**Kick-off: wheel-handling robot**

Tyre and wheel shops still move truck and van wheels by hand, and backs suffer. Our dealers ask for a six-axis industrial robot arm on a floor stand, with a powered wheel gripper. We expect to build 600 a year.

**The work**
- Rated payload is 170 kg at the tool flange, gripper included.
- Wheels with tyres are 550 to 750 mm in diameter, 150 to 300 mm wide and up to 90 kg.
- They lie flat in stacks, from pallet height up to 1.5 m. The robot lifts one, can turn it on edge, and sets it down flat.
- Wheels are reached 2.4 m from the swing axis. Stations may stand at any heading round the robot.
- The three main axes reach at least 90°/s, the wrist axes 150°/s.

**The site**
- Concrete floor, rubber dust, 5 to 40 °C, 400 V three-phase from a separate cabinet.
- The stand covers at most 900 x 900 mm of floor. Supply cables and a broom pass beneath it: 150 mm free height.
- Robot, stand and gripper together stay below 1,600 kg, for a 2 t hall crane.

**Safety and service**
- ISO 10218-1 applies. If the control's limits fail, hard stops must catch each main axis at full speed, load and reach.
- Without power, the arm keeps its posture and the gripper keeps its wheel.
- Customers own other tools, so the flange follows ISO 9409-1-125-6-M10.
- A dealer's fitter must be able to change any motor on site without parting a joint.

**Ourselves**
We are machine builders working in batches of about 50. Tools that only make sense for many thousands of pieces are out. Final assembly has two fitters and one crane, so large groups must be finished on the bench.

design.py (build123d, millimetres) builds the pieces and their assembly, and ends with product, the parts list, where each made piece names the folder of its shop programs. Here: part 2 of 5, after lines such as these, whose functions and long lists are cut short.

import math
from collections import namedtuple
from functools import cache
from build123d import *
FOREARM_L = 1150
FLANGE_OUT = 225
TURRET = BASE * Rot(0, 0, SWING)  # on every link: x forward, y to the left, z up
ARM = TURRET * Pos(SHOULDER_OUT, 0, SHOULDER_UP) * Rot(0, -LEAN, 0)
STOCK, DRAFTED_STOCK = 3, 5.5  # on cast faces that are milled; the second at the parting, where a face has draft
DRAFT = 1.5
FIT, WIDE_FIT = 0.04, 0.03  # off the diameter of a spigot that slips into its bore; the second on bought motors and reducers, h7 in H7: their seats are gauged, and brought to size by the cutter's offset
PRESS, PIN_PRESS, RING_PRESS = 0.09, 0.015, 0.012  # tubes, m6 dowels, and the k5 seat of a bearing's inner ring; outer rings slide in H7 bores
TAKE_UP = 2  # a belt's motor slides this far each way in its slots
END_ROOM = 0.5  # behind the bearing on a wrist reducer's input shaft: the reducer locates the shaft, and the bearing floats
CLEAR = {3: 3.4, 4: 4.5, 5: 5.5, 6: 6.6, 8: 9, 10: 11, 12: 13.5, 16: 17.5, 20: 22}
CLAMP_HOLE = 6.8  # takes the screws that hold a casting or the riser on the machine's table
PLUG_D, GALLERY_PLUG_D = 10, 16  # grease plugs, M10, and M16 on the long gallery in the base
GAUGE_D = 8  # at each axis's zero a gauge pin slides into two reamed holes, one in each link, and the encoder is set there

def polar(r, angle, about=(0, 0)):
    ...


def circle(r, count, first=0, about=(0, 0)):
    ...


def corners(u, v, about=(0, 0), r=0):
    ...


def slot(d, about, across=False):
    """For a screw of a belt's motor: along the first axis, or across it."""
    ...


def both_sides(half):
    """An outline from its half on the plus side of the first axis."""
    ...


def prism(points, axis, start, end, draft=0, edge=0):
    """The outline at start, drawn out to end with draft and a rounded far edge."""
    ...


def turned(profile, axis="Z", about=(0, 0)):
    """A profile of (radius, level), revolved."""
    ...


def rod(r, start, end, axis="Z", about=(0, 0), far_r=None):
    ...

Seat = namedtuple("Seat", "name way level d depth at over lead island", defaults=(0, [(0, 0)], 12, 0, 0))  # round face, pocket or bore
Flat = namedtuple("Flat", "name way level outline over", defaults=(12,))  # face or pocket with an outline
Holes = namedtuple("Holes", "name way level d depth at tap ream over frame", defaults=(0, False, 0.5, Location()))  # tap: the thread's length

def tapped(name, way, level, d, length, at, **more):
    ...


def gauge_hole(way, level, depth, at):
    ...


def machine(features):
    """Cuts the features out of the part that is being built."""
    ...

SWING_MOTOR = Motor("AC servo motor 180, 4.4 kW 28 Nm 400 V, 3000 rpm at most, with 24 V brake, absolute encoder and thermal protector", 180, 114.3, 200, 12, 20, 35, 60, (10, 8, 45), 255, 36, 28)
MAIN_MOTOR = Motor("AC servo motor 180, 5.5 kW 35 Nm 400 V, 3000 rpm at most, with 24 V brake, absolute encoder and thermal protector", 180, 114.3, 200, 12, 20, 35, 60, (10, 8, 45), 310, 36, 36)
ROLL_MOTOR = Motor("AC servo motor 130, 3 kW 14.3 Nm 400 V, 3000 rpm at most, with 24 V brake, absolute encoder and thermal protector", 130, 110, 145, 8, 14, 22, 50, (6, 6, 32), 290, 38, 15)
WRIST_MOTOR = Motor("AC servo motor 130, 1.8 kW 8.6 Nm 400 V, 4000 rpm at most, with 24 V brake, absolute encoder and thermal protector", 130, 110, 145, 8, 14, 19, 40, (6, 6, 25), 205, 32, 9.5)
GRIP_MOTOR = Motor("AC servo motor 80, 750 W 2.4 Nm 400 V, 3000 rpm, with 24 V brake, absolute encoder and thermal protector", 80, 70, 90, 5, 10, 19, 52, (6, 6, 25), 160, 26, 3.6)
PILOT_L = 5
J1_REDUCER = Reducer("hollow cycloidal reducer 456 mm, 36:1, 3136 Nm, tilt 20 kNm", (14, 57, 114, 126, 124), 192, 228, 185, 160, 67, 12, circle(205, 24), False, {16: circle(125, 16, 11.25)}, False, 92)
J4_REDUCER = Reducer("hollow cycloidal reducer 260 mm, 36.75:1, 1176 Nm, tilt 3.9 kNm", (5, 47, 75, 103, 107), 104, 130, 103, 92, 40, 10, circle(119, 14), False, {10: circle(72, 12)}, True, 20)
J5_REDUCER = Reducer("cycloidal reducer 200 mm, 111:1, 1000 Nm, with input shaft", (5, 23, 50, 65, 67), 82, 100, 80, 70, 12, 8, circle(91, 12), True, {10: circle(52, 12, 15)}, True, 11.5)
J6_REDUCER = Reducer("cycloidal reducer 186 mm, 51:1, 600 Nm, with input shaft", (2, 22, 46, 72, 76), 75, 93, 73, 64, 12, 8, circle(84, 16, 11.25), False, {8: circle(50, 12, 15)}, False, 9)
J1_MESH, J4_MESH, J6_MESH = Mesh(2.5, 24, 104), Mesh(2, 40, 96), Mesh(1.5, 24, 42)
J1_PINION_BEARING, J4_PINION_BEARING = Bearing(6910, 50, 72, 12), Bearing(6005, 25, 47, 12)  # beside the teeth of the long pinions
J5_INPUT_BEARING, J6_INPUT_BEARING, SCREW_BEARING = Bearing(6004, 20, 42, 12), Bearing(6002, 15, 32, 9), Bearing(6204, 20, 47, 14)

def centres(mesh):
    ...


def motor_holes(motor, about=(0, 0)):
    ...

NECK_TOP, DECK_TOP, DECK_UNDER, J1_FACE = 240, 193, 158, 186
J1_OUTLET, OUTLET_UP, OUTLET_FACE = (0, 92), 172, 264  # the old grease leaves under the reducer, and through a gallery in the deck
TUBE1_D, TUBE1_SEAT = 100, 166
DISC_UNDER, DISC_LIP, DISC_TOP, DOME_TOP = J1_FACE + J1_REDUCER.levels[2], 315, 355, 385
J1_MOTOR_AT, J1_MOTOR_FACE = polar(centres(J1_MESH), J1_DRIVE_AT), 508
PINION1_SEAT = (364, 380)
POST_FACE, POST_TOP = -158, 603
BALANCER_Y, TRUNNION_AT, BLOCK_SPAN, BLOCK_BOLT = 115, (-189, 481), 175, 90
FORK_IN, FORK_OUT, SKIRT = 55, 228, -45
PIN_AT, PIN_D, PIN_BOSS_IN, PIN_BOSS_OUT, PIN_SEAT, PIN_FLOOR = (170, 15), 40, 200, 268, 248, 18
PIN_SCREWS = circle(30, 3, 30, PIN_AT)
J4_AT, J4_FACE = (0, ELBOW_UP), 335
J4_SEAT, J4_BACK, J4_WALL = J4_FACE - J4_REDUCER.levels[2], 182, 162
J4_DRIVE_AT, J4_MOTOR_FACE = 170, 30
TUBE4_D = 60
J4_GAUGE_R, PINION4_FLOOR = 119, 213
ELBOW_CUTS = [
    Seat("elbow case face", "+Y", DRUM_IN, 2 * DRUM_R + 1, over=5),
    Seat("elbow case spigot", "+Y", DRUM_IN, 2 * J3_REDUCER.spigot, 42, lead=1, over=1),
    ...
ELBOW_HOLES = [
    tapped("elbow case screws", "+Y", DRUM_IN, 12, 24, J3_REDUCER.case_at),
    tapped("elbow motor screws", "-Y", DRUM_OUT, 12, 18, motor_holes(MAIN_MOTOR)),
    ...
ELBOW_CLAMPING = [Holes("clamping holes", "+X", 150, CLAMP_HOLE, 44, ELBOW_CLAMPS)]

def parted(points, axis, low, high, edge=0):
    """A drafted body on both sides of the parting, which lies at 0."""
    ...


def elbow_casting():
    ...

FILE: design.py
def make_elbow_housing():
    with BuildPart() as elbow:
        add(elbow_casting())
        machine(ELBOW_CLAMPING + ELBOW_CUTS + ELBOW_HOLES)
    return elbow.part


# ---------------------------------------------------------------- forearm
FOREARM_WALL, FOREARM_WEB = 12, J4_FACE + 34
FOREARM_SKIN = [(104, 322), (104, 352), (112, 450, 400), (109, 600, 300), (133, 715, 220), (133, 940)]  # radius, x
J5_AT, J5_FACE = (FOREARM_L, 0), -45
CHEEK_IN, CHEEK_OUT, CHEEK_R = J5_FACE - J5_REDUCER.levels[2], -139, 122
MOUTH_FLOOR = CHEEK_IN - 4  # 7 clear of the wrist's barrel
MOUTH_AT, MOUTH_SLANT, MOUTH_RIB = 880, 1.33, 102
MOUTH = [(MOUTH_AT - MOUTH_SLANT * 140, 140), (MOUTH_AT - MOUTH_SLANT * MOUTH_FLOOR, MOUTH_FLOOR, 100), (1300, MOUTH_FLOOR), (1300, 140)]  # the slanted opening for the wrist, from above; its edges run out on the cheek as two ribs
J4_EAR, J5_GAUGE_R = (J4_FACE + 5, J4_FACE + 27), 112
J4_OUTLET, J4_OUTLET_R, BETWEEN_BOLTS = J4_FACE + 17, 50, Rot(15, 0, 0)  # the old grease leaves in front of the reducer
DRESS_PAD, DRESS_PAD_R = 770, 142
FOREARM_CLIP = (972, 82)
BELT_PITCH, J5_PULLEYS, J5_BELT_TEETH = 5, (32, 40), 156


def belt_centres(pulleys, teeth):
    b = (teeth - sum(pulleys) / 2) * BELT_PITCH / 4
    return b + math.sqrt(b * b - ((pulleys[1] - pulleys[0]) * BELT_PITCH / math.pi) ** 2 / 8)


J5_MOTOR_AT, J5_MOTOR_FACE = (FOREARM_L - belt_centres(J5_PULLEYS, J5_BELT_TEETH), 0), -115
CHEEK_SIDE = both_sides([(752, 96, 60), (900, CHEEK_R + 3, 300), (FOREARM_L + CHEEK_R + 3, CHEEK_R + 3, CHEEK_R + 2)])
# The belt runs between walls that are cast on the cheek, and make a channel of it
# With the load held level and J4 at 90 degrees the cheek has 32 MPa at most, and 45 with the arm's acceleration, against a fatigue strength of 60; the load sags 1 mm.
BELT_FLOOR, BELT_RIM, BELT_WALL, BELT_ROOM_R = CHEEK_OUT + 1, CHEEK_OUT - 41, 16, 105


def belt_room(out=0):
    """The outline of the belt's room, made larger by out."""
    r = BELT_ROOM_R + out
    return both_sides([(780 - out, 70 + out, 24 + out), (FOREARM_L - 120, r, 200), (FOREARM_L + r, r, r - 3)])


COVER_SCREWS = [*[polar(BELT_ROOM_R + BELT_WALL / 2, a, J5_AT) for a in (-90, -30, 30, 90)], (830, 86), (830, -86), (772, 0)]
J5_BEARING, J5_NUTS = CHEEK_OUT + 10, CHEEK_OUT + 12  # the outer face of the input bearing, and the floor on which the motor's nuts lie
FOREARM_CUTS = [
    Seat("end face", "-X", J4_FACE - 4, 232, island=100, over=12),
    Seat("roll carrier seat", "-X", J4_FACE - 4, 2 * J4_REDUCER.carrier, 4, lead=1, over=1, island=100),
    Seat("seat of the cable tube", "-X", J4_FACE + 6, TUBE4_D, 20, lead=1, over=2),
    Seat("bend case face", "+Y", CHEEK_IN, 2 * J5_REDUCER.flange + 12, at=[J5_AT], over=5),
    Seat("bend case spigot", "+Y", CHEEK_IN, 2 * J5_REDUCER.spigot, 19, [J5_AT], 1, 1),
    Seat("room for the screw heads", "+Y", CHEEK_IN - 19, 128, 11, [J5_AT], 1, island=76),
    Flat("bend motor face", "+Y", J5_MOTOR_FACE, corners(68, 68, J5_MOTOR_AT, 11), 40),
    Seat("room for the motor's pilot", "+Y", J5_MOTOR_FACE, WRIST_MOTOR.pilot + 2 * TAKE_UP + 1, PILOT_L + 1, [J5_MOTOR_AT], 1),
    Seat("way of the motor's pulley", "+Y", J5_MOTOR_FACE - PILOT_L - 1, 64, J5_MOTOR_FACE - PILOT_L - CHEEK_OUT, [J5_MOTOR_AT], 1),
    Flat("cover face", "-Y", BELT_RIM, corners(265, 132, (1017, 0), 11), 5),
    Seat("seat of the case screws", "-Y", CHEEK_OUT, 2 * BELT_ROOM_R - 6, at=[J5_AT], over=5),
    Seat("bearing seat", "+Y", CHEEK_IN - 19, J5_INPUT_BEARING.outer, CHEEK_IN - 19 - J5_BEARING + END_ROOM, [J5_AT], 1, 0.5),
    Seat("seal bore", "-Y", CHEEK_OUT, 35, J5_BEARING - CHEEK_OUT + 0.5, [J5_AT], 1, 0.5),
    *[Flat("nut pocket", "-Y", J5_NUTS, corners(13, 10.5, p, 10), 12) for p in motor_holes(WRIST_MOTOR, J5_MOTOR_AT)],
    *[Flat("slot", "+Y", J5_NUTS - 0.5, slot(WRIST_MOTOR.screw, p), 13) for p in motor_holes(WRIST_MOTOR, J5_MOTOR_AT)],
]
FOREARM_HOLES = [
    tapped("roll carrier screws", "-X", J4_FACE, 10, 26, J4_REDUCER.bolts[10]),
    Holes("bend case screws", "+Y", CHEEK_IN, CLEAR[8], CHEEK_IN - CHEEK_OUT + 1, [(FOREARM_L + x, z) for x, z in J5_REDUCER.case_at]),
    tapped("cover screws", "-Y", BELT_RIM, 6, 14, COVER_SCREWS),
    Holes("bend grease inlet and vent", "-Y", CHEEK_OUT, PLUG_D, 18, [polar(52, a, J5_AT) for a in (90, 270)], 12),
    Holes("roll grease outlet", "-Y", -FOREARM_SKIN[0][0], PLUG_D, FOREARM_SKIN[0][0] - J4_OUTLET_R, [(J4_OUTLET, 0)], 13, over=2, frame=BETWEEN_BOLTS),
    Holes("way to the outlet", "-X", J4_FACE + 6, 8, J4_OUTLET - J4_FACE - 6, [(-J4_OUTLET_R, 0)], frame=BETWEEN_BOLTS),
    gauge_hole("-X", J4_EAR[0], J4_EAR[1] - J4_EAR[0] + 1, (0, J4_GAUGE_R)),
    gauge_hole("+Y", MOUTH_FLOOR, MOUTH_FLOOR - BELT_RIM + 1, polar(J5_GAUGE_R, 0, J5_AT)),
    tapped("clip screw", "+Y", MOUTH_FLOOR, 6, 10, [FOREARM_CLIP]),
    *[tapped("dress pack screws", way, side * DRESS_PAD_R, 8, 11, [(DRESS_PAD + x, 6) for x in (-14, 14)]) for way, side in (("+Z", 1), ("-Z", -1))],
]


@cache
def forearm_core():
    skin = [(r - FOREARM_WALL, *rest) for r, *rest in FOREARM_SKIN[2:-1]]
    with BuildPart() as core:
        add(turned([(0, 270), (52, 270), (58, 320), (58, J4_FACE + 6, 4), (26, J4_FACE + 6), (26, FOREARM_WEB), (93, FOREARM_WEB, 12), *skin, (121, 950), (0, 950)], "X"))
        add(prism(corners(150, 150), "Y", CHEEK_IN + STOCK - 1, -200).moved(Pos(905, 0, 0)), mode=Mode.SUBTRACT)
        add(prism(corners(90, MOUTH_RIB + 2, (1020, 0), 25), "Y", 0, MOUTH_FLOOR, DRAFT, 8))
    return core.part


@cache
def forearm_casting():
    with BuildPart() as forearm:
        add(turned([(0, FOREARM_SKIN[0][1]), *FOREARM_SKIN, (0, FOREARM_SKIN[-1][1])], "X"))
        add(parted(corners(350, 200, (J4_FACE - 4 - DRAFTED_STOCK + 350, 0)), "Y", -140, 140), mode=Mode.INTERSECT)
        add(prism(CHEEK_SIDE, "Y", 0, BELT_FLOOR, 1.2))
        for z in (1, -1):  # pads for a dress pack
            add(parted(corners(26, 12, (DRESS_PAD, z * (DRESS_PAD_R - 12)), 4), "Y", -22, 34, 3))
        add(parted(corners((J4_EAR[1] - J4_EAR[0]) / 2, 16, (sum(J4_EAR) / 2, J4_GAUGE_R - 4), 4), "Y", -12, 12, 3))
        add(prism(MOUTH, "Z", -200, 200), mode=Mode.SUBTRACT)
        add(rod(J5_REDUCER.flange + 2, MOUTH_FLOOR - 1, CHEEK_IN + STOCK, "Y", J5_AT, J5_REDUCER.flange + 1))
        add(prism(belt_room(BELT_WALL), "Y", BELT_FLOOR, BELT_RIM - STOCK, DRAFT) - prism(belt_room(1), "Y", BELT_RIM - STOCK, BELT_FLOOR, DRAFT, 3))
        add(rod(BELT_ROOM_R + 3, BELT_FLOOR, CHEEK_OUT - STOCK, "Y", J5_AT, BELT_ROOM_R + 2))
        add(forearm_core(), mode=Mode.SUBTRACT)
    return forearm.part


def make_forearm():
    with BuildPart() as forearm:
        add(forearm_casting())
        machine(FOREARM_CUTS + FOREARM_HOLES)
    return forearm.part


# ---------------------------------------------------------------- wrist housing
J6_FACE, BARREL_R = -204, 92
J6_SEAT = J6_FACE + J6_REDUCER.levels[2]
J6_MOTOR_AT, J6_MOTOR_FACE = (0, centres(J6_MESH)), -66
J6_GEAR = (-116, -101)
WRIST_DISC_R, WRIST_DISC_IN = 81, -19
WRIST_DISC_MID = -32
SHELF_HALF, SHELF_OUT = 70, 120  # the shelf on which the turn motor stands
J6_GAUGE_UP, J6_GAUGE_D = -116, 5  # the gauge of J6 is a bar with two pins, one for the barrel and a thinner one for the flange's rim
WRIST_CLIPS = [(0, 0), (-55, 0), (90, 70)]  # on the disc's rim: the turn from its top about J5, and the way down its straight side
WRIST_CLAMPS = [(x, y) for x, y in J6_REDUCER.case_at if abs(x) > 80 or y < -80]  # these screw holes run through
WRIST_CUTS = [
    Seat("turn case face", "-Z", J6_SEAT, 2 * BARREL_R + 12, over=8),
    Seat("turn case spigot", "-Z", J6_SEAT, 2 * J6_REDUCER.spigot, 32, lead=1, over=1),
    Seat("bearing seat", "-Z", J6_GEAR[1] + 2, J6_INPUT_BEARING.outer, J6_INPUT_BEARING.w + END_ROOM, lead=0.5, over=3),
    Seat("relief for the inner ring", "-Z", J6_GEAR[1] + 11 + END_ROOM, 26, 1, over=0.5),
    Flat("turn motor face", "+Z", J6_MOTOR_FACE, corners(82, 72, (0, 55), 11), 8),
    Seat("turn motor pilot", "+Z", J6_MOTOR_FACE, WRIST_MOTOR.pilot, 7, [J6_MOTOR_AT], 1, 1),
    Seat("bend face", "-Y", J5_FACE - 4, 2 * WRIST_DISC_R + 8, over=8),
    Seat("bend carrier seat", "-Y", J5_FACE - 4, 2 * J5_REDUCER.carrier, 4, lead=1, over=1),
]
WRIST_HOLES = [
    tapped("turn case screws", "-Z", J6_SEAT, 8, 18, J6_REDUCER.case_at),
    tapped("turn motor screws", "+Z", J6_MOTOR_FACE, 8, 14, motor_holes(WRIST_MOTOR, J6_MOTOR_AT)),
    tapped("bend carrier screws", "-Y", J5_FACE, 10, 16, J5_REDUCER.bolts[10]),
    Holes("turn grease inlet", "+Y", 104, PLUG_D, 32, [(0, -100)], 14, over=8),
    Holes("turn grease vent", "-X", -70, PLUG_D, 65, [(68, -95)], 14),
    Holes("bend grease outlet", "-X", -WRIST_DISC_R, PLUG_D, WRIST_DISC_R, [(WRIST_DISC_MID, 0)], 13, over=2),
    Holes("way to the outlet", "-Y", J5_FACE, 6, WRIST_DISC_MID - J5_FACE, [(0, 0)]),
    gauge_hole("-Y", -BARREL_R, 12, (0, -J5_GAUGE_R)),
    gauge_hole("+X", BARREL_R, 12, (0, J6_GAUGE_UP)),
    *[tapped("clip screws", "+Z", WRIST_DISC_R + 3, 6, 10, [(down, WRIST_DISC_MID)], frame=Rot(0, turn, 0)) for turn, down in WRIST_CLIPS],
]
WRIST_CLAMPING = [Holes("clamping holes", "-Z", J6_SEAT, CLAMP_HOLE, 58, WRIST_CLAMPS)]


@cache
def wrist_core():
    with BuildPart() as core:
        add(turned([(0, -205), (66, -205), (70, J6_SEAT - 8), (70, J6_SEAT + 29, 3), (38, J6_SEAT + 29), (37, J6_GEAR[1] + 2, 3), (0, J6_GEAR[1] + 2)]))
        add(turned([(0, -135), (24, -135), (24, -80), (34, -70), (34, -58), (30, -25), (0, -25)], about=J6_MOTOR_AT))
    return core.part


@cache
def wrist_casting():
    with BuildPart() as wrist:
        add(rod(BARREL_R, -180, -80) & parted(corners(100, 30, (0, J6_SEAT - DRAFTED_STOCK + 30)), "X", -95, 95))
        neck = [(-44, -130), (60, -150), (100, -112, 30), (104, -92), (SHELF_OUT, -86, 3), (SHELF_OUT, J6_MOTOR_FACE + 5), (-44, J6_MOTOR_FACE + 5)]
        add(parted(neck, "X", -SHELF_HALF, SHELF_HALF, 5) & prism([(*p, 22) for p in corners(72, 90, (0, 32))], "Z", -170, -50))
        cheek = prism([(WRIST_DISC_R, -140), (WRIST_DISC_R + 0.1, WRIST_DISC_R, WRIST_DISC_R), (-WRIST_DISC_R - 0.1, WRIST_DISC_R, WRIST_DISC_R), (-WRIST_DISC_R, -140)], "Y", -60, 0)
        add(cheek & parted([(J5_FACE - 10, -128), (WRIST_DISC_IN, -128), (WRIST_DISC_IN, 90), (J5_FACE - 10, 90)], "X", -90, 90) & rod(BARREL_R - 1, -170, 100))
        for turn, down in WRIST_CLIPS:  # pads for the cables' clips
            add(prism([(down + x, WRIST_DISC_R + z) for x, z in ((-19, -7), (19, -7), (10, 3), (-10, 3))], "Y", WRIST_DISC_MID - 10, WRIST_DISC_MID + 10).moved(Rot(0, turn, 0)))
        add(wrist_core(), mode=Mode.SUBTRACT)
    return wrist.part


def make_wrist_housing():
    with BuildPart() as wrist:
        add(wrist_casting())
        machine(WRIST_CLAMPING + WRIST_CUTS + WRIST_HOLES)
    return wrist.part


# ---------------------------------------------------------------- standard parts
SCREW_HEAD = {3: (5.5, 2.5), 4: (7, 3), 5: (8.5, 4), 6: (10, 5), 8: (13, 6), 10: (16, 8), 12: (18, 10), 16: (24, 14), 20: (30, 17)}  # ISO 4762: head, key
KEYWAY = {10: (5, 3.3), 6: (3.5, 2.8), 5: (3, 2.3)}  # DIN 6885, by the key's width: depth in the shaft and in the hub
CORD, CORD_ROOM = 3, (2.4, 4)  # O-rings, and the depth and width of their grooves


def hexagon(across, start, end):
    return prism(circle(across / math.sqrt(3), 6), "Z", start, end)


def ring(inner, outer, start, end):
    return turned([(inner, start), (outer, start), (outer, end), (inner, end)])


@cache
def make_screw(d, length):
    head, key = SCREW_HEAD[d]
    with BuildPart() as screw:
        add(turned([(0, -length), (d / 2 - 0.5, -length), (d / 2, 0.5 - length), (d / 2, 0), (head / 2, 0), (head / 2, 0.9 * d), (head / 2 - 0.09 * d, d), (0, d)]))
        add(hexagon(key, 0.45 * d, d), mode=Mode.SUBTRACT)
    return screw.part


WASHER = {8: (16, 1.6), 10: (20, 2)}  # diameter and thickness


def make_washer_screw(d, length):
    outer, t = WASHER[d]
    with BuildPart() as screw:
        add(make_screw(d, length).moved(Pos(0, 0, t)))
        add(rod(outer / 2, 0, t))
    return screw.part


def make_set_screw(d, length):
    with BuildPart() as screw:
        add(turned([(0, -length), (0.3 * d, -length), (d / 2, 0.2 * d - length), (d / 2, 0), (0, 0)]))
        add(hexagon(d / 2, -0.6 * d, 0), mode=Mode.SUBTRACT)
    return screw.part


def make_lifting_eye():
    """DIN 580, M16."""
    with BuildPart() as eye:
        add(turned([(0, -27), (7, -27), (8, -26), (8, 0), (17.5, 0), (17.5, 6), (11, 13), (0, 13)]))
        with Locations(Plane.XZ * Pos(0, 32.5, 0)):
            Torus(24.5, 7)
    return eye.part


def make_slotted_nut(d, outer, h):
    with BuildPart() as nut:
        add(ring(d / 2, outer / 2, 0, h))
        with PolarLocations(outer / 2, 4):
            Box(4, 4, 2 * h, mode=Mode.SUBTRACT)
    return nut.part


def make_ring(inner, outer, length):
    with BuildPart() as part:
        add(ring(inner / 2, outer / 2, 0, length))
    return part.part


def make_dowel(d, length):
    with BuildPart() as dowel:
        add(turned([(0, 0), (d / 2 - 1, 0), (d / 2, 1), (d / 2, length - 1), (d / 2 - 1, length), (0, length)]))
    return dowel.part


def make_o_ring(bore):
    with BuildPart() as o_ring:
        Torus((bore + CORD) / 2, CORD / 2)
    return o_ring.part


def make_lip_seal(d, outer, w):
    r, h = d / 2, (outer - d) / 2
    lip = r - 0.11 * h  # its free size, which the shaft stretches
    with BuildPart() as seal:
        add(turned([(r + h, 0), (r + h, w), (r + 0.75 * h, w), (r + 0.75 * h, 0.3 * w), (r + 0.3 * h, 0.3 * w), (r + 0.4 * h, 0.9 * w), (r + 0.2 * h, 0.95 * w), (lip, 0.75 * w), (lip, 0.65 * w), (r + 0.2 * h, 0.3 * w), (r + 0.2 * h, 0)]))
    return seal.part


def make_race(inner, outer, w):
    """A rolling bearing in one: two rings and the row of balls between them."""
    h = outer - inner
    with BuildPart() as bearing:
        add(ring(inner, inner + 0.3 * h, 0, w))
        add(ring(outer - 0.3 * h, outer, 0, w))
        with Locations((0, 0, w / 2)):
            Torus(inner + h / 2, 0.3 * h)
    return bearing.part


def make_bearing_ring(d, outer, w, inside):
    split = d + 0.32 * (outer - d)
    with BuildPart() as half:
        add(ring(d / 2, split / 2, 0, w) if inside else ring(split / 2 + 0.05, outer / 2, 0, w))
        with Locations((0, 0, w / 2)):
            Torus(split / 2 + 0.5, 1.55 if inside else 1.5, mode=Mode.SUBTRACT if inside else Mode.ADD)
    return half.part


def make_key(w, h, length):
    """DIN 6885 A, lying along z from 0 downward, its underside on x = 0."""
    with BuildPart() as key:
        with BuildSketch(Plane.YZ):
            with Locations((0, -length / 2)):
                SlotOverall(length, w, rotation=90)
        extrude(amount=h)
    return key.part


def key_place(shaft, w, top):
    return Pos(shaft / 2 - KEYWAY[w][0], 0, top)


def hub_keyway(shaft, w, start, end):
    return prism(corners((shaft / 2 + KEYWAY[w][1]) / 2, w / 2, ((shaft / 2 + KEYWAY[w][1]) / 2, 0)), "Z", start, end)


def make_grease_plug(d):
    with BuildPart() as plug:
        add(rod(d / 2, -9, 1))
        add(hexagon(d / 2, -4, 1), mode=Mode.SUBTRACT)
    return plug.part


def make_hole_cap():
    with BuildPart() as cap:
        add(turned([(0, -12), (7, -12), (8, -11), (8, 0), (0, 0)]))
        add(hexagon(27, 0, 9))
        chamfer(cap.faces().sort_by(Axis.Z)[-1].edges(), 2)
    return cap.part


def make_nut(d, across, h):
    with BuildPart() as nut:
        add(hexagon(across, 0, h))
        Hole(d / 2)
    return nut.part


def make_flange_nut(d, across, h, flange):
    with BuildPart() as nut:
        add(hexagon(across, 0, h))
        add(turned([(0, 0), (flange / 2, 0), (flange / 2, 1), (across / 2, 0.4 * h), (0, 0.4 * h)]))
        Hole(d / 2)
    return nut.part


def make_cable_gland():
    with BuildPart() as gland:
        add(turned([(0, -10), (24, -10), (25, -9), (25, 0), (24, 0), (24, 25), (26, 25), (26, 39, 8), (0, 39)]))
        add([hexagon(55, 0, 9.4), hexagon(55, 10.5, 25)])
        Hole(15)
    return gland.part


def make_earth_lug():
    with BuildPart() as lug:
        add(prism(corners(9.25, 6.25, (3, 0), 4), "Z", 0, 2))
        add(rod(3.4, 11, 21, "X", (0, 3.4)))
        Hole(4.2)
    return lug.part


def clip_eye(d):
    """The middle of a P-clip's eye; its screw is at the origin."""
    return -d / 2 - 10, 0, d / 2 + 1.5


def make_cable_clip(d):
    x, _, z = clip_eye(d)
    with BuildPart() as clip:
        add(rod(z, -7.5, 7.5, "Y", (x, z)))
        add(prism(corners((8 - x) / 2, 7.5, ((8 + x) / 2, 0)), "Z", 0, 2))
        add([rod(d / 2, -8, 8, "Y", (x, z)), rod(CLEAR[6] / 2, 0, 2)], mode=Mode.SUBTRACT)
    return clip.part


# ---------------------------------------------------------------- servo motors: the flange's face on z = 0, the shaft toward -z, the plugs toward +y
SHAFT_SCREW = {35: (12, 28), 22: (8, 21), 19: (6, 17)}  # DIN 332 D: thread and depth in the shaft's end


def motor_levels(m):
    """Where the stator ends, the brake begins and ends, and the body ends."""
    back = m.length - m.cap
    return back - 0.42 * m.side, back - 0.33 * m.side, back - 0.13 * m.side, back

def motor_key_top(m):
    return 5 + m.key[2] - m.shaft_l


def motor_o_ring(m):
    return round(m.pilot) + 5


def make_motor_housing(m):
    half, notch, back = m.side / 2 - 1, m.pcd / 2 / math.sqrt(2) - SCREW_HEAD[m.screw][0] / 2 - 2, motor_levels(m)[3]
    quarter = [(half, notch - 4), (half - 4, notch), (notch, notch, 6), (notch, half - 4), (notch - 4, half)]
    section = [(*polar(math.hypot(*p[:2]), math.degrees(math.atan2(p[1], p[0])) + turn), *p[2:]) for turn in (0, 90, 180, 270) for p in quarter]
    with BuildPart() as housing:
        add(prism(corners(m.side / 2, m.side / 2, r=m.side / 14), "Z", 0, m.flange))
        add(turned([(0, -PILOT_L), (m.pilot / 2 - 0.8, -PILOT_L), ((m.pilot - WIDE_FIT) / 2, 0.8 - PILOT_L), ((m.pilot - WIDE_FIT) / 2, 0), (0, 0)]))
        add(prism(section, "Z", m.flange, back))
        for z in (m.flange + 0.1 * m.side, motor_levels(m)[0]):  # the seams of the end shields
            add(prism(corners(m.side, m.side), "Z", z, z + 1.5) - prism(corners(half - 1, half - 1), "Z", z, z + 1.5), mode=Mode.SUBTRACT)
        cap = min(notch + 0.1 * m.side, 48)
        add(prism(corners(cap, cap, r=cap / 2), "Z", back, m.length, 4, 4))
        add(turned([(0, -PILOT_L), (m.shaft / 2 + 1, -PILOT_L), (m.shaft / 2 + 1, 2), (m.shaft / 2 + 12, 2), (m.shaft / 2 + 12, m.flange + 2), (0.42 * m.side, m.flange + 2), (0.42 * m.side, back - 0.13 * m.side),
                    (m.shaft / 2 + 12, back - 0.13 * m.side), (m.shaft / 2 + 12, back), (cap - 6, back), (cap - 6, m.length - 4), (0, m.length - 4)]), mode=Mode.SUBTRACT)
        if m is not GRIP_MOTOR:
            r = (motor_o_ring(m) + CORD) / 2
            add(ring(r - CORD_ROOM[1] / 2, r + CORD_ROOM[1] / 2, 0, CORD_ROOM[0]), mode=Mode.SUBTRACT)
        machine([Holes("flange screws", "+Z", m.flange, CLEAR[m.screw], m.flange, motor_holes(m), over=0.1)])
    return housing.part


def make_motor_stator(m):
    end = motor_levels(m)[0]
    with BuildPart() as stator:
        add(ring(0.25 * m.side, 0.42 * m.side, m.flange + 16, end - 8))
        add(turned([(0.27 * m.side, m.flange + 5, 3), (0.39 * m.side, m.flange + 5, 3), (0.39 * m.side, end + 3, 3), (0.27 * m.side, end + 3, 3)]))  # the windings' heads
    return stator.part


def make_motor_rotor(m):
    end, back = motor_levels(m)[0], motor_levels(m)[3]
    d, depth = SHAFT_SCREW[m.shaft]
    with BuildPart() as rotor:
        add(turned([(0, -m.shaft_l), (m.shaft / 2 - 0.6, -m.shaft_l), (m.shaft / 2 - 0.01, 0.6 - m.shaft_l), (m.shaft / 2 - 0.01, back), (5, back), (5, back + 14), (0, back + 14)]))
        add(rod(0.25 * m.side - 0.7, m.flange + 16, end - 8))
        add(make_key(*m.key).moved(key_place(m.shaft, m.key[0], motor_key_top(m))), mode=Mode.SUBTRACT)
        add(rod(d / 2, -m.shaft_l, depth - m.shaft_l), mode=Mode.SUBTRACT)
    return rotor.part


def make_motor_bearing(m):
    return make_race(m.shaft / 2 + 0.02, m.shaft / 2 + 12, 10)


def make_motor_brake(m):
    _, start, end, _ = motor_levels(m)
    with BuildPart() as brake:
        add(ring(m.shaft / 2 + 0.3, 0.34 * m.side, start, end))
        add(ring(0.28 * m.side, 0.35 * m.side, start + 4, start + 6), mode=Mode.SUBTRACT)  # the gap at the friction disc
    return brake.part


def make_motor_encoder(m):
    back = motor_levels(m)[3]
    with BuildPart() as encoder:
        add(ring(5.2, min(m.shaft / 2 + 16, 0.32 * m.side), back + 0.5, back + 16))
        add(ring(m.shaft / 2 + 9, m.shaft / 2 + 12, back - 0.4, back + 0.5))
    return encoder.part


def motor_plug_at(m, power):
    """The mouth of an angled plug, which looks toward the flange, and the plug's diameter."""
    d = min(m.side / 5, 30) * (1 if power else 0.75)
    return Vector((0.14 if power else -0.17) * m.side, m.side / 2 + 0.95 * d, motor_levels(m)[3] - (0.38 if power else 0.1) * m.side - 2.9 * d), d


def make_motor_plug(m, power):
    (x, y, z), d = motor_plug_at(m, power)
    with BuildPart() as plug:
        add(prism(corners(0.55 * d, 0.55 * d, (x, z + 2.9 * d), 2), "Y", m.side / 2 - 1, m.side / 2 + 3))
        add(rod(0.42 * d, m.side / 2 + 3, y + 0.2 * d, "Y", (x, z + 2.9 * d)))
        add(turned([(0, z), (0.36 * d, z), (0.36 * d, z + 0.5 * d), (0.46 * d, z + 0.5 * d), (0.46 * d, z + 1.5 * d), (0.52 * d, z + 1.5 * d), (0.52 * d, z + 2.2 * d), (0.45 * d, z + 2.2 * d), (0.45 * d, z + 3.45 * d, 0.2 * d), (0, z + 3.45 * d)], about=(x, y)))
    return plug.part


# ---------------------------------------------------------------- reducers: the output face on z = 0, the motor toward +z
SLEEVES = {J1_REDUCER.name: (54, 60, 82, 139), J4_REDUCER.name: (32, 39, 54, 127)}  # hollow input: bore, spigot and flange radii, the gear's seat
MAIN_GREASE_WAYS = [polar(124, 270), polar(90, 49), polar(90, 255)]
GREASE_WAYS = {J1_REDUCER.name: [J1_OUTLET], J4_REDUCER.name: [(54, 0)], J5_REDUCER.name: [(0, 0)], J6_REDUCER.name: [(0, 0)]}  # through the carrier, from the input's side to the outlet
CARRIER_THREAD = {16: 36, 12: 28, 8: 17}


def race_size(r):
    return min(r.nose, r.spigot) - r.carrier


def race_levels(r):
    return r.levels[0] + 0.6 * race_size(r), r.levels[3] - 1.4 * race_size(r)


def spigot_o_ring(r):
    """Bore and level of the O-ring on the case's spigot."""
    return round(2 * (r.spigot - CORD_ROOM[0]), 1), (r.levels[2] + r.levels[3]) / 2


def face_o_ring(r):
    """Outside the bolts; on the swing and turn reducers inside them, where it parts the grease from the open bolt holes."""
    return {J1_REDUCER.name: 206, J6_REDUCER.name: 60}.get(r.name, 2 * r.carrier - 14)


def input_race(r):
    """The level of the bearing that carries a hollow input."""
    return r.levels[4] - 16


def make_reducer_case(r):
    nose, flange, spigot, end, _ = r.levels
    b, fit, groove = race_size(r), r.spigot - WIDE_FIT / 2, spigot_o_ring(r)[1]
    with BuildPart() as case:
        add(turned([(r.carrier + b / 2, nose), (r.nose - 1, nose), (r.nose, nose + 1), (r.nose, flange), (r.flange - 1, flange), (r.flange, flange + 1), (r.flange, spigot - 1.5), (r.flange - 1.5, spigot),
                    (fit, spigot), (fit, end - 1), (fit - 1, end), (r.carrier + 0.5, end), (r.carrier + 0.5, nose + 0.4 * b), (r.carrier + b / 2, nose + 0.4 * b)]))
        add(ring(r.spigot - CORD_ROOM[0], r.spigot + 1, groove - CORD_ROOM[1] / 2, groove + CORD_ROOM[1] / 2), mode=Mode.SUBTRACT)
        add([ring(r.carrier, r.carrier + b / 2, z, z + b) for z in race_levels(r)], mode=Mode.SUBTRACT)
        add([rod((r.case_screw if r.case_tapped else CLEAR[r.case_screw]) / 2, flange, spigot, about=p) for p in r.case_at], mode=Mode.SUBTRACT)
        if r is J4_REDUCER:
            add(rod(CLEAR[GAUGE_D] / 2, flange, spigot, about=(0, -J4_GAUGE_R)), mode=Mode.SUBTRACT)
    return case.part


def make_reducer_carrier(r):
    end, b, fit, seal = r.levels[4], race_size(r), r.carrier - WIDE_FIT / 2, (face_o_ring(r) + CORD) / 2
    with BuildPart() as carrier:
        add(turned([(0, 0), (fit - 0.5, 0), (fit, 0.5), (fit, end), (0, end)]))
        add(rod(r.bore, 0 if r.name in SLEEVES else 0.45 * end, end), mode=Mode.SUBTRACT)
        add([ring(r.carrier - b / 2, r.carrier + 1, z - 0.04, z + b + 0.04) for z in race_levels(r)], mode=Mode.SUBTRACT)
        for d, at in r.bolts.items():
            add([rod(CLEAR[d] / 2, 0, end, about=p) if r.through else rod(d / 2, 0, CARRIER_THREAD[d], about=p) for p in at], mode=Mode.SUBTRACT)
        add([rod(4, 0, end, about=p) for p in GREASE_WAYS.get(r.name, MAIN_GREASE_WAYS)], mode=Mode.SUBTRACT)
        if r.name in SLEEVES:
            add(rod(r.bore + 7, input_race(r), input_race(r) + 10), mode=Mode.SUBTRACT)
        if r is J6_REDUCER:
            add(rod(FLANGE_SPIGOT / 2, 0, 5), mode=Mode.SUBTRACT)
        add(ring(seal - CORD_ROOM[1] / 2, seal + CORD_ROOM[1] / 2, 0, CORD_ROOM[0]), mode=Mode.SUBTRACT)
    return carrier.part


def make_reducer_bearing(r):
    b = race_size(r)
    return make_race(r.carrier - b / 2 + 0.04, r.carrier + b / 2, b)


def make_input_bearing(r):
    return make_race(r.bore - 3, r.bore + 7, 10)


def make_reducer_seal(r):
    return make_lip_seal(2 * r.carrier, 2 * r.carrier + race_size(r), 0.4 * race_size(r))


def make_input_sleeve(r, screw, at):
    bore, spigot, flange, seat = SLEEVES[r.name]
    with BuildPart() as sleeve:
        add(turned([(bore, 0.7 * r.levels[4]), (r.bore - 0.5, 0.7 * r.levels[4]), (r.bore - 0.5, seat - 11), (flange, seat - 11), (flange, seat), (spigot - FIT / 2, seat), (spigot - FIT / 2, seat + 8), (bore, seat + 8)]))
        add(ring(r.bore - 3.04, r.bore, input_race(r) - 0.04, input_race(r) + 10.04), mode=Mode.SUBTRACT)
        add([rod(screw / 2, seat - 11, seat, about=p) for p in at], mode=Mode.SUBTRACT)
    return sleeve.part


def make_input_gear():
    """A main reducer's input gear, on its motor's shaft."""
    m = MAIN_MOTOR
    with BuildPart() as gear:
        add(turned([(m.shaft / 2, -7), (28, -7), (28, -99), (27, -100), (CLEAR[12] / 2, -100), (CLEAR[12] / 2, -m.shaft_l), (m.shaft / 2, -m.shaft_l)]))
        add(hub_keyway(m.shaft, m.key[0], -m.shaft_l, -7), mode=Mode.SUBTRACT)
    return gear.part


Shaft = namedtuple("Shaft", "d shoulder end key key_top")
J5_SHAFT, J6_SHAFT = Shaft(20, 72, 124, (6, 6, 20), 120), Shaft(15, J6_GEAR[0] - J6_FACE, 114, (5, 5, 16), 104.5)


def make_input_shaft(r, s):
    with BuildPart() as shaft:
        add(turned([(0, 0.5 * r.levels[4]), (r.bore - 0.5, 0.5 * r.levels[4]), (r.bore - 0.5, s.shoulder), (s.d / 2 + 0.005, s.shoulder), (s.d / 2 + 0.005, s.end - 0.6), (s.d / 2 - 0.6, s.end), (0, s.end)]))
        add(make_key(*s.key).moved(key_place(s.d, s.key[0], s.key_top)), mode=Mode.SUBTRACT)
        if s is J5_SHAFT:
            add(rod(3, s.end - 17, s.end), mode=Mode.SUBTRACT)
    return shaft.part


# ---------------------------------------------------------------- gears
BACKLASH = 0.06  # of the module
# The long pinions run in a bearing of their own. At the drives' peaks it takes 2.8 kN on J1 and 1 kN on J4, and leaves the motors' shafts 0.55 and 0.12 kN.
Pinion = namedtuple("Pinion", "mesh motor sleeve end width seat screw_l bearing journal", defaults=(None, 0))  # levels below the motor's face; journal: of the bearing's far side
J1_PINION = Pinion(J1_MESH, SWING_MOTOR, 49.8, -185, 29, -165, 130, J1_PINION_BEARING, PINION1_SEAT[0] + 2 - J1_MOTOR_FACE)
J4_PINION = Pinion(J4_MESH, ROLL_MOTOR, 40, -180, 24, -102, 70, J4_PINION_BEARING, J4_MOTOR_FACE - PINION4_FLOOR - J4_PINION_BEARING.w - 1)
J6_PINION = Pinion(J6_MESH, WRIST_MOTOR, 32, J6_GEAR[0] - J6_MOTOR_FACE, J6_GEAR[1] - J6_GEAR[0], J6_GEAR[0] - J6_MOTOR_FACE, 25)
KEY_RELIEF = 4  # a groove at the floor of the bore, into which the slotting tool runs out
Wheel = namedtuple("Wheel", "mesh bore width web rim screw at")
J1_WHEEL = Wheel(J1_MESH, 120, 25, 14, 110, 8, circle(72, 8, 22.5))
J4_WHEEL = Wheel(J4_MESH, 78, 20, 11, 82, 6, circle(47, 6, 30))
J6_WHEEL_PROFILE = [(8, 0), (33, 0), (33, 15), (10, 15), (10, 17), (8, 17), (7.5, 16.5), (7.5, 0.5)]


def tip_radius(module, teeth):
    return module * (teeth + 2) / 2


def tooth_gaps(module, teeth, start, end):
    """What the hob takes away: 20 degree involute, a tooth on +x."""
    pitch, pressure = module * teeth / 2, math.radians(20)
    base, root, tip = pitch * math.cos(pressure), pitch - 1.25 * module, pitch + module + 0.2

    def half_gap(r):
        angle = math.acos(min(base / r, 1))
        return math.degrees(math.pi / (2 * teeth) + BACKLASH * module / (2 * pitch) - (math.tan(pressure) - pressure) + math.tan(angle) - angle)

    low = max(base, root + 0.3 * module)
    radii = (low, (low + pitch) / 2, pitch, (pitch + tip) / 2, tip)
    foot = half_gap(low) - math.degrees(0.2 * module / root)
    with BuildPart() as gap:
        with BuildSketch(Plane.XY.offset(start)):
            with BuildLine():
                for side in (1, -1):
                    Spline(*[polar(r, side * half_gap(r)) for r in radii])
                Polyline(polar(low, half_gap(low)), polar(root, foot), polar(root, -foot), polar(low, -half_gap(low)))
                Polyline(polar(tip, half_gap(tip)), (tip + 0.5, 0), polar(tip, -half_gap(tip)))
            make_face()
        extrude(amount=end - start, dir=(0, 0, 1))
    return [gap.part.moved(Rot(0, 0, 360 * (k + 0.5) / teeth)) for k in range(teeth)]


def key_relief_r(m):
    return m.shaft / 2 + KEYWAY[m.key[0]][1] + 0.4


def journal_r(p):
    return (p.bearing.d + RING_PRESS) / 2


def pinion_profile(p):
    m, tip, hole, top = p.motor, tip_radius(p.mesh.module, p.mesh.pinion), SHAFT_SCREW[p.motor.shaft][0], p.end + p.width
    end, before, beyond = min(p.end, p.journal), [(p.sleeve / 2, top)], []
    if p.bearing:
        r, near, shoulder = journal_r(p), p.journal + p.bearing.w, p.bearing.d / 2 + 1.5
        if p.journal > p.end:
            before = [(p.sleeve / 2, near + 2), (r, near + 1), (r, p.journal), (shoulder, p.journal), (shoulder, top)]
        else:
            beyond = [(shoulder + 1, p.end), (shoulder + 1, near), (r, near), (r, end + 0.6), (r - 0.6, end)]
    mouth = [(SCREW_HEAD[hole][0] / 2 + 1, end), (SCREW_HEAD[hole][0] / 2 + 1, p.seat), (CLEAR[hole] / 2, p.seat)] if p.seat > end else [(CLEAR[hole] / 2, end)]
    relief = [(key_relief_r(m), -m.shaft_l), (key_relief_r(m), KEY_RELIEF - m.shaft_l), (m.shaft / 2, KEY_RELIEF - m.shaft_l)]
    return [(m.shaft / 2 + 0.6, -7), (p.sleeve / 2 - 0.6, -7), (p.sleeve / 2, -7.6), *before, (tip, top), (tip, p.end), *beyond, *mouth, (CLEAR[hole] / 2, -m.shaft_l), *relief, (m.shaft / 2, -7.6)]


def make_pinion(p):
    with BuildPart() as pinion:
        add(turned(pinion_profile(p)))
        add(hub_keyway(p.motor.shaft, p.motor.key[0], KEY_RELIEF / 2 - p.motor.shaft_l, -7), mode=Mode.SUBTRACT)
        add(tooth_gaps(p.mesh.module, p.mesh.pinion, p.end, p.end + p.width), mode=Mode.SUBTRACT)
    return pinion.part


def wheel_profile(w):
    tip = tip_radius(w.mesh.module, w.mesh.wheel)
    return [(w.bore / 2 + 0.6, 0), (tip, 0), (tip, w.width), (w.rim + 3, w.width), (w.rim, w.web), (w.bore / 2, w.web), (w.bore / 2, 0.6)]


def wheel_holes(w):
    return [Holes("screws", "+Z", w.web, CLEAR[w.screw], w.web + 1, w.at)]


def make_wheel(w):
    with BuildPart() as wheel:
        add(turned(wheel_profile(w)))
        machine(wheel_holes(w))
        add(tooth_gaps(w.mesh.module, w.mesh.wheel, 0, w.width), mode=Mode.SUBTRACT)
    return wheel.part


def make_swing_pinion():
    return make_pinion(J1_PINION)


def make_roll_pinion():
    return make_pinion(J4_PINION)


def make_turn_pinion():
    return make_pinion(J6_PINION)


def make_swing_gear():
    return make_wheel(J1_WHEEL)


def make_roll_gear():
    return make_wheel(J4_WHEEL)


def make_turn_gear():
    with BuildPart() as gear:
        add(turned(J6_WHEEL_PROFILE))
        add(hub_keyway(J6_SHAFT.d, J6_SHAFT.key[0], 0, 17), mode=Mode.SUBTRACT)
        add(tooth_gaps(J6_MESH.module, J6_MESH.wheel, 0, J6_GEAR[1] - J6_GEAR[0]), mode=Mode.SUBTRACT)
    return gear.part


# ---------------------------------------------------------------- belts, HTD 5M
def pulley_radius(teeth):
    return teeth * BELT_PITCH / (2 * math.pi) - 0.57


def make_pulley(teeth, width, hub, bore, key, wall=0):
    """The hub's end on z = 0. With a wall, the bore is blind, for an end screw."""
    r, top = pulley_radius(teeth), hub + width + 5
    with BuildPart() as pulley:
        add(turned([(0, 0), (bore / 2 + 7, 0), (bore / 2 + 7, hub), (r + 2.5, hub), (r + 2.5, hub + 1.5), (r, hub + 1.5), (r, top - 1.5), (r + 2.5, top - 1.5), (r + 2.5, top), (0, top)]))
        add([prism(corners(1.5, 1.55, (r - 0.66, 0)), "Z", hub + 1.5, top - 1.5).moved(Rot(0, 0, 360 * k / teeth)) for k in range(teeth)], mode=Mode.SUBTRACT)
        add([rod(bore / 2, 0, top - wall), hub_keyway(bore, key, 0, top - wall), rod(CLEAR[6] / 2, 0, top)], mode=Mode.SUBTRACT)
    return pulley.part


def make_belt(pulleys, teeth, width):
    """Round its first pulley at the origin and its second on +x; the teeth are left off."""
    span, (r1, r2) = belt_centres(pulleys, teeth), map(pulley_radius, pulleys)
    a = math.degrees(math.acos((r1 - r2) / span))
    with BuildPart() as belt:
        with BuildSketch():
            for grow, mode in ((1.75, Mode.ADD), (0, Mode.SUBTRACT)):
                with BuildLine():
                    ThreePointArc(polar(r1 + grow, a), (-r1 - grow, 0), polar(r1 + grow, -a))
                    ThreePointArc(polar(r2 + grow, a, (span, 0)), (span + r2 + grow, 0), polar(r2 + grow, -a, (span, 0)))
                    for side in (a, -a):
                        Line(polar(r1 + grow, side), polar(r2 + grow, side, (span, 0)))
                make_face(mode=mode)
        extrude(amount=width)
    return belt.part


# ---------------------------------------------------------------- turned pieces of the joints
def seal_lead_in(d, end):
    """The cone that opens the lip of a shaft seal, DIN 3760: 7 off the diameter from 100 mm up, 4.5 at 60 mm."""
    drop, length = (3.5, 7) if d >= 100 else (2.25, 5)
    return [(d / 2, end - length), (d / 2 - drop, end)]


def tube_profile(d, bore, length, seat, recess=None):
    """A cable tube: its first end is pressed into its link, and a lip seal runs on the other. recess: diameter and depth, in the first end."""
    r, tight = d / 2, (d + PRESS) / 2
    mouth = [(bore / 2, recess[1]), (recess[0] / 2, recess[1]), (recess[0] / 2, 0)] if recess else [(bore / 2, 1), (bore / 2 + 1, 0)]
    return [(tight - 1, 0), (tight, 1), (tight, seat), (r, seat + 1), *seal_lead_in(d, length), (bore / 2 + 1, length), (bore / 2, length - 1), *mouth]


TUBE1_BORE, TUBE1_L, TUBE1_RECESS = 86, DOME_TOP + 3 - TUBE1_SEAT, (93, 6)
TUBE1_PROFILE = tube_profile(TUBE1_D, TUBE1_BORE, TUBE1_L, J1_FACE - TUBE1_SEAT, TUBE1_RECESS)
# A plastic liner with flared mouths keeps the cables off the swing tube. Its collar is shut in between tube and base, and it turns freely
LINER_BORE, LINER_D, LINER_L, LINER_COLLAR = 76, TUBE1_BORE - 1, TUBE1_L + 4, (TUBE1_RECESS[0] - 1, TUBE1_RECESS[1] - 0.2)
LINER_MOUTH = [(LINER_BORE / 2, 8), (LINER_BORE / 2 + 1, 3), (LINER_BORE / 2 + 3.5, 0)]
LINER_PROFILE = [*LINER_MOUTH, (LINER_COLLAR[0] / 2, 0), (LINER_COLLAR[0] / 2, LINER_COLLAR[1]), (LINER_D / 2, LINER_COLLAR[1]), (LINER_D / 2, LINER_L), *[(r, LINER_L - z) for r, z in LINER_MOUTH[::-1]]]
TUBE4_START = J4_FACE + 26
TUBE4_PROFILE = tube_profile(TUBE4_D, 50, TUBE4_START - J4_WALL, 20)
FLANGE_NECK, FLANGE_T, FLANGE_SPIGOT = 148, FLANGE_OUT + J6_FACE, 50
FLANGE_D, FLANGE_RIM, TOOL_PILOT, TOOL_PILOT_L, TOOL_BOLTS, TOOL_DOWEL, TOOL_DOWEL_D = 160, 9, 80, 8, circle(62.5, 6, 30), [(62.5, 0)], 10  # ISO 9409-1-125-6-M10: 160 h8, 80 H7, 10 H7
FLANGE_PROFILE = [(0, TOOL_PILOT_L), (TOOL_PILOT / 2, TOOL_PILOT_L), (TOOL_PILOT / 2, 0.6), (TOOL_PILOT / 2 + 0.6, 0), (FLANGE_D / 2 - 0.6, 0), ((FLANGE_D - FIT) / 2, 0.6), ((FLANGE_D - FIT) / 2, FLANGE_RIM - 0.5), (FLANGE_D / 2 - 0.5, FLANGE_RIM),
                  (FLANGE_NECK / 2, FLANGE_RIM), *seal_lead_in(FLANGE_NECK, FLANGE_T),
                  ((FLANGE_SPIGOT - FIT) / 2, FLANGE_T), ((FLANGE_SPIGOT - FIT) / 2, FLANGE_T + 3.5), (FLANGE_SPIGOT / 2 - 0.6, FLANGE_T + 4), (0, FLANGE_T + 4)]
FLANGE_HOLES = [Holes("turn grease outlet", "-Z", TOOL_PILOT_L, PLUG_D, FLANGE_T, [(0, 0)], FLANGE_T), Holes("zero gauge", "+X", FLANGE_D / 2, J6_GAUGE_D, 8, [(0, FLANGE_RIM / 2)], ream=True)]
FLANGE_CUTS = [
    Seat("counterbores", "-Z", 0, 14, 9, J6_REDUCER.bolts[8], 1),
    Holes("carrier screws", "-Z", 9, CLEAR[8], FLANGE_T - 8, J6_REDUCER.bolts[8]),
    Holes("tool screws", "-Z", 0, 10, FLANGE_T + 3, TOOL_BOLTS, FLANGE_T + 3),
    Holes("tool dowel", "-Z", 0, TOOL_DOWEL_D, FLANGE_T + 1, TOOL_DOWEL, ream=True),
]
SEAL_RING_LOW, SEAL_RING_H = FLANGE_RIM + 1 - FLANGE_OUT, 23
SEAL_RING_BORE = 2 * J6_REDUCER.nose + FIT  # it slides on, so that the main bearing under the reducer's nose keeps its preload
SEAL_RING_PROFILE = [(84.6, 0), (BARREL_R - 1, 0), (BARREL_R, 1), (BARREL_R, SEAL_RING_H - 1), (BARREL_R - 1, SEAL_RING_H), (75.6, SEAL_RING_H), (SEAL_RING_BORE / 2, SEAL_RING_H - 0.6), (SEAL_RING_BORE / 2, 8), (84, 8), (84, 0.6)]
SEAL_RING_HOLES = [Holes("set screws", "+X", BARREL_R, 4, 19, [(0, SEAL_RING_H - 5)], 19, frame=Rot(0, 0, a)) for a in (30, 150, 270)]


def make_swing_tube():
    with BuildPart() as tube:
        add(turned(TUBE1_PROFILE))
    return tube.part


def make_tube_liner():
    with BuildPart() as liner:
        add(turned(LINER_PROFILE))
    return liner.part


def make_roll_tube():
    with BuildPart() as tube:
        add(turned(TUBE4_PROFILE))
    return tube.part


def make_tool_flange():
    with BuildPart() as flange:
        add(turned(FLANGE_PROFILE))
        machine(FLANGE_CUTS + FLANGE_HOLES)
    return flange.part


def make_seal_ring():
    with BuildPart() as seal_ring:
        add(turned(SEAL_RING_PROFILE))
        machine(SEAL_RING_HOLES)
    return seal_ring.part


# ---------------------------------------------------------------- belt cover of the wrist
COVER_PLAN, COVER_T = belt_room(BELT_WALL - 1), 3
COVER_HOLES = [Holes("screws", "+Z", COVER_T, CLEAR[6], COVER_T + 1, COVER_SCREWS), Holes("zero gauge", "+Z", COVER_T, CLEAR[GAUGE_D], COVER_T + 1, [polar(J5_GAUGE_R, 0, J5_AT)])]


def make_belt_cover():
    return make_plate(COVER_PLAN, COVER_T, COVER_HOLES)


# ---------------------------------------------------------------- balancer: a nitrogen spring on a 50 mm rod
# It is filled to 135 bar at 20 C and full length, with the lower arm 10 degrees back: 26.5 kN. Barrel, hollow rod and cap then hold 1525 cm3.
# Each balancer is proved with oil at 400 bar before the disc goes in, and is tried for leaks for a day after filling.
# Without any gas, the brake of J2 still holds the arm: 72 Nm x 171 = 12.3 kNm against 10.3.
TRUNNION = TURRET * Pos(TRUNNION_AT[0], BALANCER_Y, TRUNNION_AT[1])
PIN = ARM * Pos(PIN_AT[0], BALANCER_Y, PIN_AT[1])
BALANCER_L = (PIN.position - TRUNNION.position).length
ROD = TRUNNION * Rot(0, math.degrees(math.acos((PIN.position.Z - TRUNNION.position.Z) / BALANCER_L)), 0)  # z runs from the trunnion to the pin
BARREL = ROD * Pos(0, 0, BALANCER_L)
ROD_D, ROD_SEAT, ROD_END, PISTON_L, ROD_THREAD, ROD_STUB = 50, 54, 412, 25, 36, 26
ROD_BORE, ROD_FLOOR, PISTON_THREAD = 35, 70, 45
PISTON_LAND, PISTON_HUB = 10, 56  # the hub enters the cap's bore while the front cup of J2 folds
BARREL_D, BARREL_BORE, BARREL_THREAD, BARREL_TOP, BARREL_L = 100, 80, 84, -100, 300
THREAD_L, NOSE_L, NOSE_GROOVE, FINE = 24, 45, (35, 40.5), 2
BACK_UP_T, NOSE_O_RING = 1.5, NOSE_GROOVE[1] - CORD_ROOM[1] / 2  # a back-up ring shuts the gap behind each O-ring, on the side away from the gas
EYE_SEAT, EYE_W = -58, 28
EYE_R, EYE_T, EYE_BORE, BALL_D = 46, 22, 62, 53  # for a spherical plain bearing GE40, ISO 12240-1
EYE_PRESS, PIN_FIT = 0.02, 0.015  # its fits: M7 in the eye, g6 on the hardened pin
TRUNNION_R, TRUNNION_W, SHAFT_D, NEEDLE_D, NEEDLE_W = 58, 94.8, 40, 47, 20
CUP_OVERSIZE = 0.08  # a drawn cup comes to size as it is pressed in
BLOCK_W, BLOCK_BORE_L, BLOCK_SEAT = 70, 45, -26  # the screws' seat, from the cheek
SHAFT_L = BLOCK_SPAN - BLOCK_W + 2 * BLOCK_BORE_L
SHAFT_SCREWS = circle(12, 3, 180)


def threaded_stub(d, shoulder, length):
    """Profile of a male thread from its shoulder to its tip, with the relief; a negative length runs downward."""
    way = math.copysign(1, length)
    return [(d / 2 - 1.6, shoulder), (d / 2 - 1.6, shoulder + 4 * way), (d / 2, shoulder + 4 * way), (d / 2, shoulder + length - 1.5 * way), (d / 2 - 1.5, shoulder + length)]


def sealing_nose(shoulder, way):
    """Profile of what screws into the barrel: thread, then a nose with the groove for an O-ring and its back-up ring."""
    r, at = BARREL_BORE / 2 - FIT, lambda depth: shoulder + way * depth
    near, far = map(at, NOSE_GROOVE)
    return [*threaded_stub(BARREL_THREAD, shoulder, way * THREAD_L), (r, at(THREAD_L)), (r, near), (r - CORD_ROOM[0], near), (r - CORD_ROOM[0], far), (r, far), (r, at(NOSE_L - 1)), (r - 1, at(NOSE_L))]


ROD_PROFILE = [(0, ROD_SEAT - ROD_STUB), *threaded_stub(ROD_THREAD, ROD_SEAT, -ROD_STUB)[::-1], (ROD_D / 2 - 1, ROD_SEAT), (ROD_D / 2, ROD_SEAT + 3), (ROD_D / 2, ROD_END - 3), (ROD_D / 2 - 1, ROD_END),
               *threaded_stub(PISTON_THREAD, ROD_END, PISTON_L - 1), (ROD_BORE / 2, ROD_END + PISTON_L - 1), (ROD_BORE / 2, ROD_FLOOR), (0, ROD_FLOOR)]
PISTON_PROFILE = [(PISTON_THREAD / 2, 0), (BARREL_BORE / 2 - 1, 0), (BARREL_BORE / 2 - 0.05, 1), (BARREL_BORE / 2 - 0.05, PISTON_LAND - 1), (BARREL_BORE / 2 - 1, PISTON_LAND),
                  (PISTON_HUB / 2, PISTON_LAND), (PISTON_HUB / 2, PISTON_L - 1), (PISTON_HUB / 2 - 1, PISTON_L), (PISTON_THREAD / 2, PISTON_L)]
PISTON_HOLES = [Holes("gas ways", "-Z", 0, 8, PISTON_LAND + 1, circle(33, 4))]
BARREL_RELIEF = (THREAD_L + 1, THREAD_L + 5)
BARREL_MOUTH = [(BARREL_BORE / 2, BARREL_RELIEF[1] + 3), (BARREL_BORE / 2 + 1, BARREL_RELIEF[1]), *[(BARREL_THREAD / 2 + 0.3, z) for z in BARREL_RELIEF[::-1]], (BARREL_THREAD / 2, BARREL_RELIEF[0]), (BARREL_THREAD / 2, 0),
                (BARREL_D / 2 - 1, 0), (BARREL_D / 2, 1)]
BARREL_PROFILE = [*BARREL_MOUTH, *[(r, BARREL_L - z) for r, z in BARREL_MOUTH[::-1]]]
CAP_R, CAP_BORE, CAP_FLOOR = 55, 60, -74  # cap and eye are one piece, so that the ports always stand where the fork leaves them room
CAP_PROFILE = [(0, EYE_R), (20, EYE_R), (EYE_R, 20), (EYE_R, EYE_SEAT), (CAP_R - 6, EYE_SEAT), (CAP_R, EYE_SEAT - 6), (CAP_R, BARREL_TOP + 1), (CAP_R - 1, BARREL_TOP),
               *sealing_nose(BARREL_TOP, -1), (CAP_BORE / 2, BARREL_TOP - NOSE_L), (CAP_BORE / 2, CAP_FLOOR - 3), (CAP_BORE / 2 - 3, CAP_FLOOR), (0, CAP_FLOOR)]
VALVE_AT, VALVE_SEAL_T = -84, 1.5
CAP_PORTS = {"filling valve": ("+X", 1), "pressure gauge": ("+Y", 1), "burst disc": ("-X", -1)}
PORT_SEATS = [Seat(f"seat of the {name}", way, side * CAP_R, 18, 1, [(0, VALVE_AT)], 1) for name, (way, side) in CAP_PORTS.items()]
CAP_HOLES = [Holes(name, way, side * (CAP_R - 1), 10, CAP_R - CAP_BORE / 2 + 1, [(0, VALVE_AT)], 14) for name, (way, side) in CAP_PORTS.items()]
EYE_CUTS = [*[Flat("cheek", way, side * EYE_T / 2, corners(EYE_R + 12, -EYE_SEAT, (0, 2), 11), EYE_R) for way, side in (("+Y", 1), ("-Y", -1))],
            Seat("bearing seat", "+Y", EYE_T / 2, EYE_BORE - EYE_PRESS, EYE_T + 0.5, over=1, lead=0.5)]
GLAND_LIP, BUSH_L, ROD_SEALS = 15, 30, [(18, 26), (30, 38)]
GLAND_PROFILE = [(27.5, -GLAND_LIP + 0.6), (28.1, -GLAND_LIP), (BARREL_D / 2 - 1, -GLAND_LIP), (BARREL_D / 2, 1 - GLAND_LIP), (BARREL_D / 2, 0), *sealing_nose(0, 1), (25.3, NOSE_L),
                 *[p for low, high in ROD_SEALS[::-1] for p in ((25.3, high), (30, high), (30, low), (25.3, low))], (25.3, BUSH_L - GLAND_LIP), (27.5, BUSH_L - GLAND_LIP)]
GLAND_HOLES = [Holes("for a pin spanner", "-Z", -GLAND_LIP, 6, 8, circle(39, 2))]
TRUNNION_PROFILE = [(r, side * (TRUNNION_W / 2 - back)) for side in (1, -1) for r, back in [(NEEDLE_D / 2, 0.6), (NEEDLE_D / 2 + 0.6, 0), (TRUNNION_R - 2, 0), (TRUNNION_R, 2)][::side]]
TRUNNION_CUTS = [Flat("seat of the rod", "+X", ROD_SEAT, corners(40, 62, r=11), 6)]
TRUNNION_HOLES = [Holes("rod", "+X", ROD_SEAT, ROD_THREAD, 39, [(0, 0)], 39), *[Holes("grease ways", way, -TRUNNION_R, PLUG_D, 38, [(0, 0)], 12, over=1) for way in ("-X", "-Y")]]
SHAFT_PROFILE = [(0, 0), (SHAFT_D / 2 - 1, 0), (SHAFT_D / 2 - FIT / 2, 2), (SHAFT_D / 2 - FIT / 2, SHAFT_L - 2), (SHAFT_D / 2 - 1, SHAFT_L), (0, SHAFT_L)]
SHAFT_HOLES = [tapped("screws", "+Z", SHAFT_L, 6, 14, SHAFT_SCREWS), tapped("screws", "-Z", 0, 6, 14, SHAFT_SCREWS)]
THRUST_T = 5
PIN_L = PIN_SEAT - PIN_FLOOR - 4
PIN_PROFILE = [(0, 0), (PIN_D / 2 - 1, 0), ((PIN_D - PIN_FIT) / 2, 2), ((PIN_D - PIN_FIT) / 2, PIN_L), (38, PIN_L), (38, PIN_L + 7), (37, PIN_L + 8), (0, PIN_L + 8)]
PIN_HOLES = [Holes("screws", "+Z", PIN_L + 8, CLEAR[6], 9, [(x - PIN_AT[0], PIN_AT[1] - z) for x, z in PIN_SCREWS]), tapped("puller thread", "+Z", PIN_L + 8, 16, 24, [(0, 0)])]
FORK_PLAY = 0.8  # on each side, as the inner faces of the fork stay as cast
SPACERS = (BALANCER_Y - EYE_W / 2 - FORK_IN - 2 - FORK_PLAY, PIN_BOSS_IN - BALANCER_Y - EYE_W / 2 - FORK_PLAY)
BLOCK_END = BLOCK_BOLT + 24
BLOCK_SIDE = both_sides([(STOCK, BLOCK_END), (BLOCK_SEAT - 4, BLOCK_END - 1, 6), (BLOCK_SEAT - 8, BLOCK_BOLT - 8, 20), (-84, 24, 36)])  # x from the cheek, y up; z is the shaft's way, outward
BLOCK_CUTS = [
    Flat("foot", "+X", 0, corners(BLOCK_END + 12, BLOCK_W / 2 + 14, r=11), 5),
    *[Flat(name, way, side * BLOCK_W / 2, corners(55, 108, (-42, 0), 11), 5) for name, way, side in (("inner side", "-Z", -1), ("outer side", "+Z", 1))],
    Seat("shaft's bore", "-Z", -BLOCK_W / 2, SHAFT_D, BLOCK_BORE_L, [(TRUNNION_AT[0] - POST_FACE, 0)], 1, 0.6),
    Seat("counterbores", "+Z", BLOCK_W / 2, 11, 6, [(TRUNNION_AT[0] - POST_FACE + x, y) for x, y in SHAFT_SCREWS], 1),
    Holes("shaft screws", "+Z", BLOCK_W / 2 - 6, CLEAR[6], BLOCK_W - BLOCK_BORE_L - 5, [(TRUNNION_AT[0] - POST_FACE + x, y) for x, y in SHAFT_SCREWS]),
    *[Flat("screw pocket", "-X", BLOCK_SEAT, corners(31, 16, (side * (BLOCK_BOLT - 14), 0), 15.5), 60) for side in (1, -1)],
    Holes("screws", "-X", BLOCK_SEAT, CLEAR[16], 1 - BLOCK_SEAT, [(-BLOCK_BOLT, 0), (BLOCK_BOLT, 0)]),
]

BLOCK_PLAN = both_sides([(-BLOCK_END - 1, 24, 20), (-40, BLOCK_W / 2 + STOCK + 0.5, 100), (40, BLOCK_W / 2 + STOCK + 0.5, 100), (BLOCK_END + 1, 24, 20)])


def spacer_profile(length):
    return [(PIN_D / 2 + 0.2, 0), (23.5, 0), (24, 0.5), (24, length - 0.5), (23.5, length), (PIN_D / 2 + 0.2, length)]


def make_balancer_rod():
    with BuildPart() as balancer_rod:
        add(turned(ROD_PROFILE))
    return balancer_rod.part


def make_balancer_piston():
    with BuildPart() as piston:
        add(turned(PISTON_PROFILE))
        machine(PISTON_HOLES)
    return piston.part


def make_balancer_barrel():
    with BuildPart() as barrel:
        add(turned(BARREL_PROFILE))
    return barrel.part


def make_balancer_cap():
    with BuildPart() as cap:
        add(turned(CAP_PROFILE))
        machine(EYE_CUTS + PORT_SEATS + CAP_HOLES)
    return cap.part
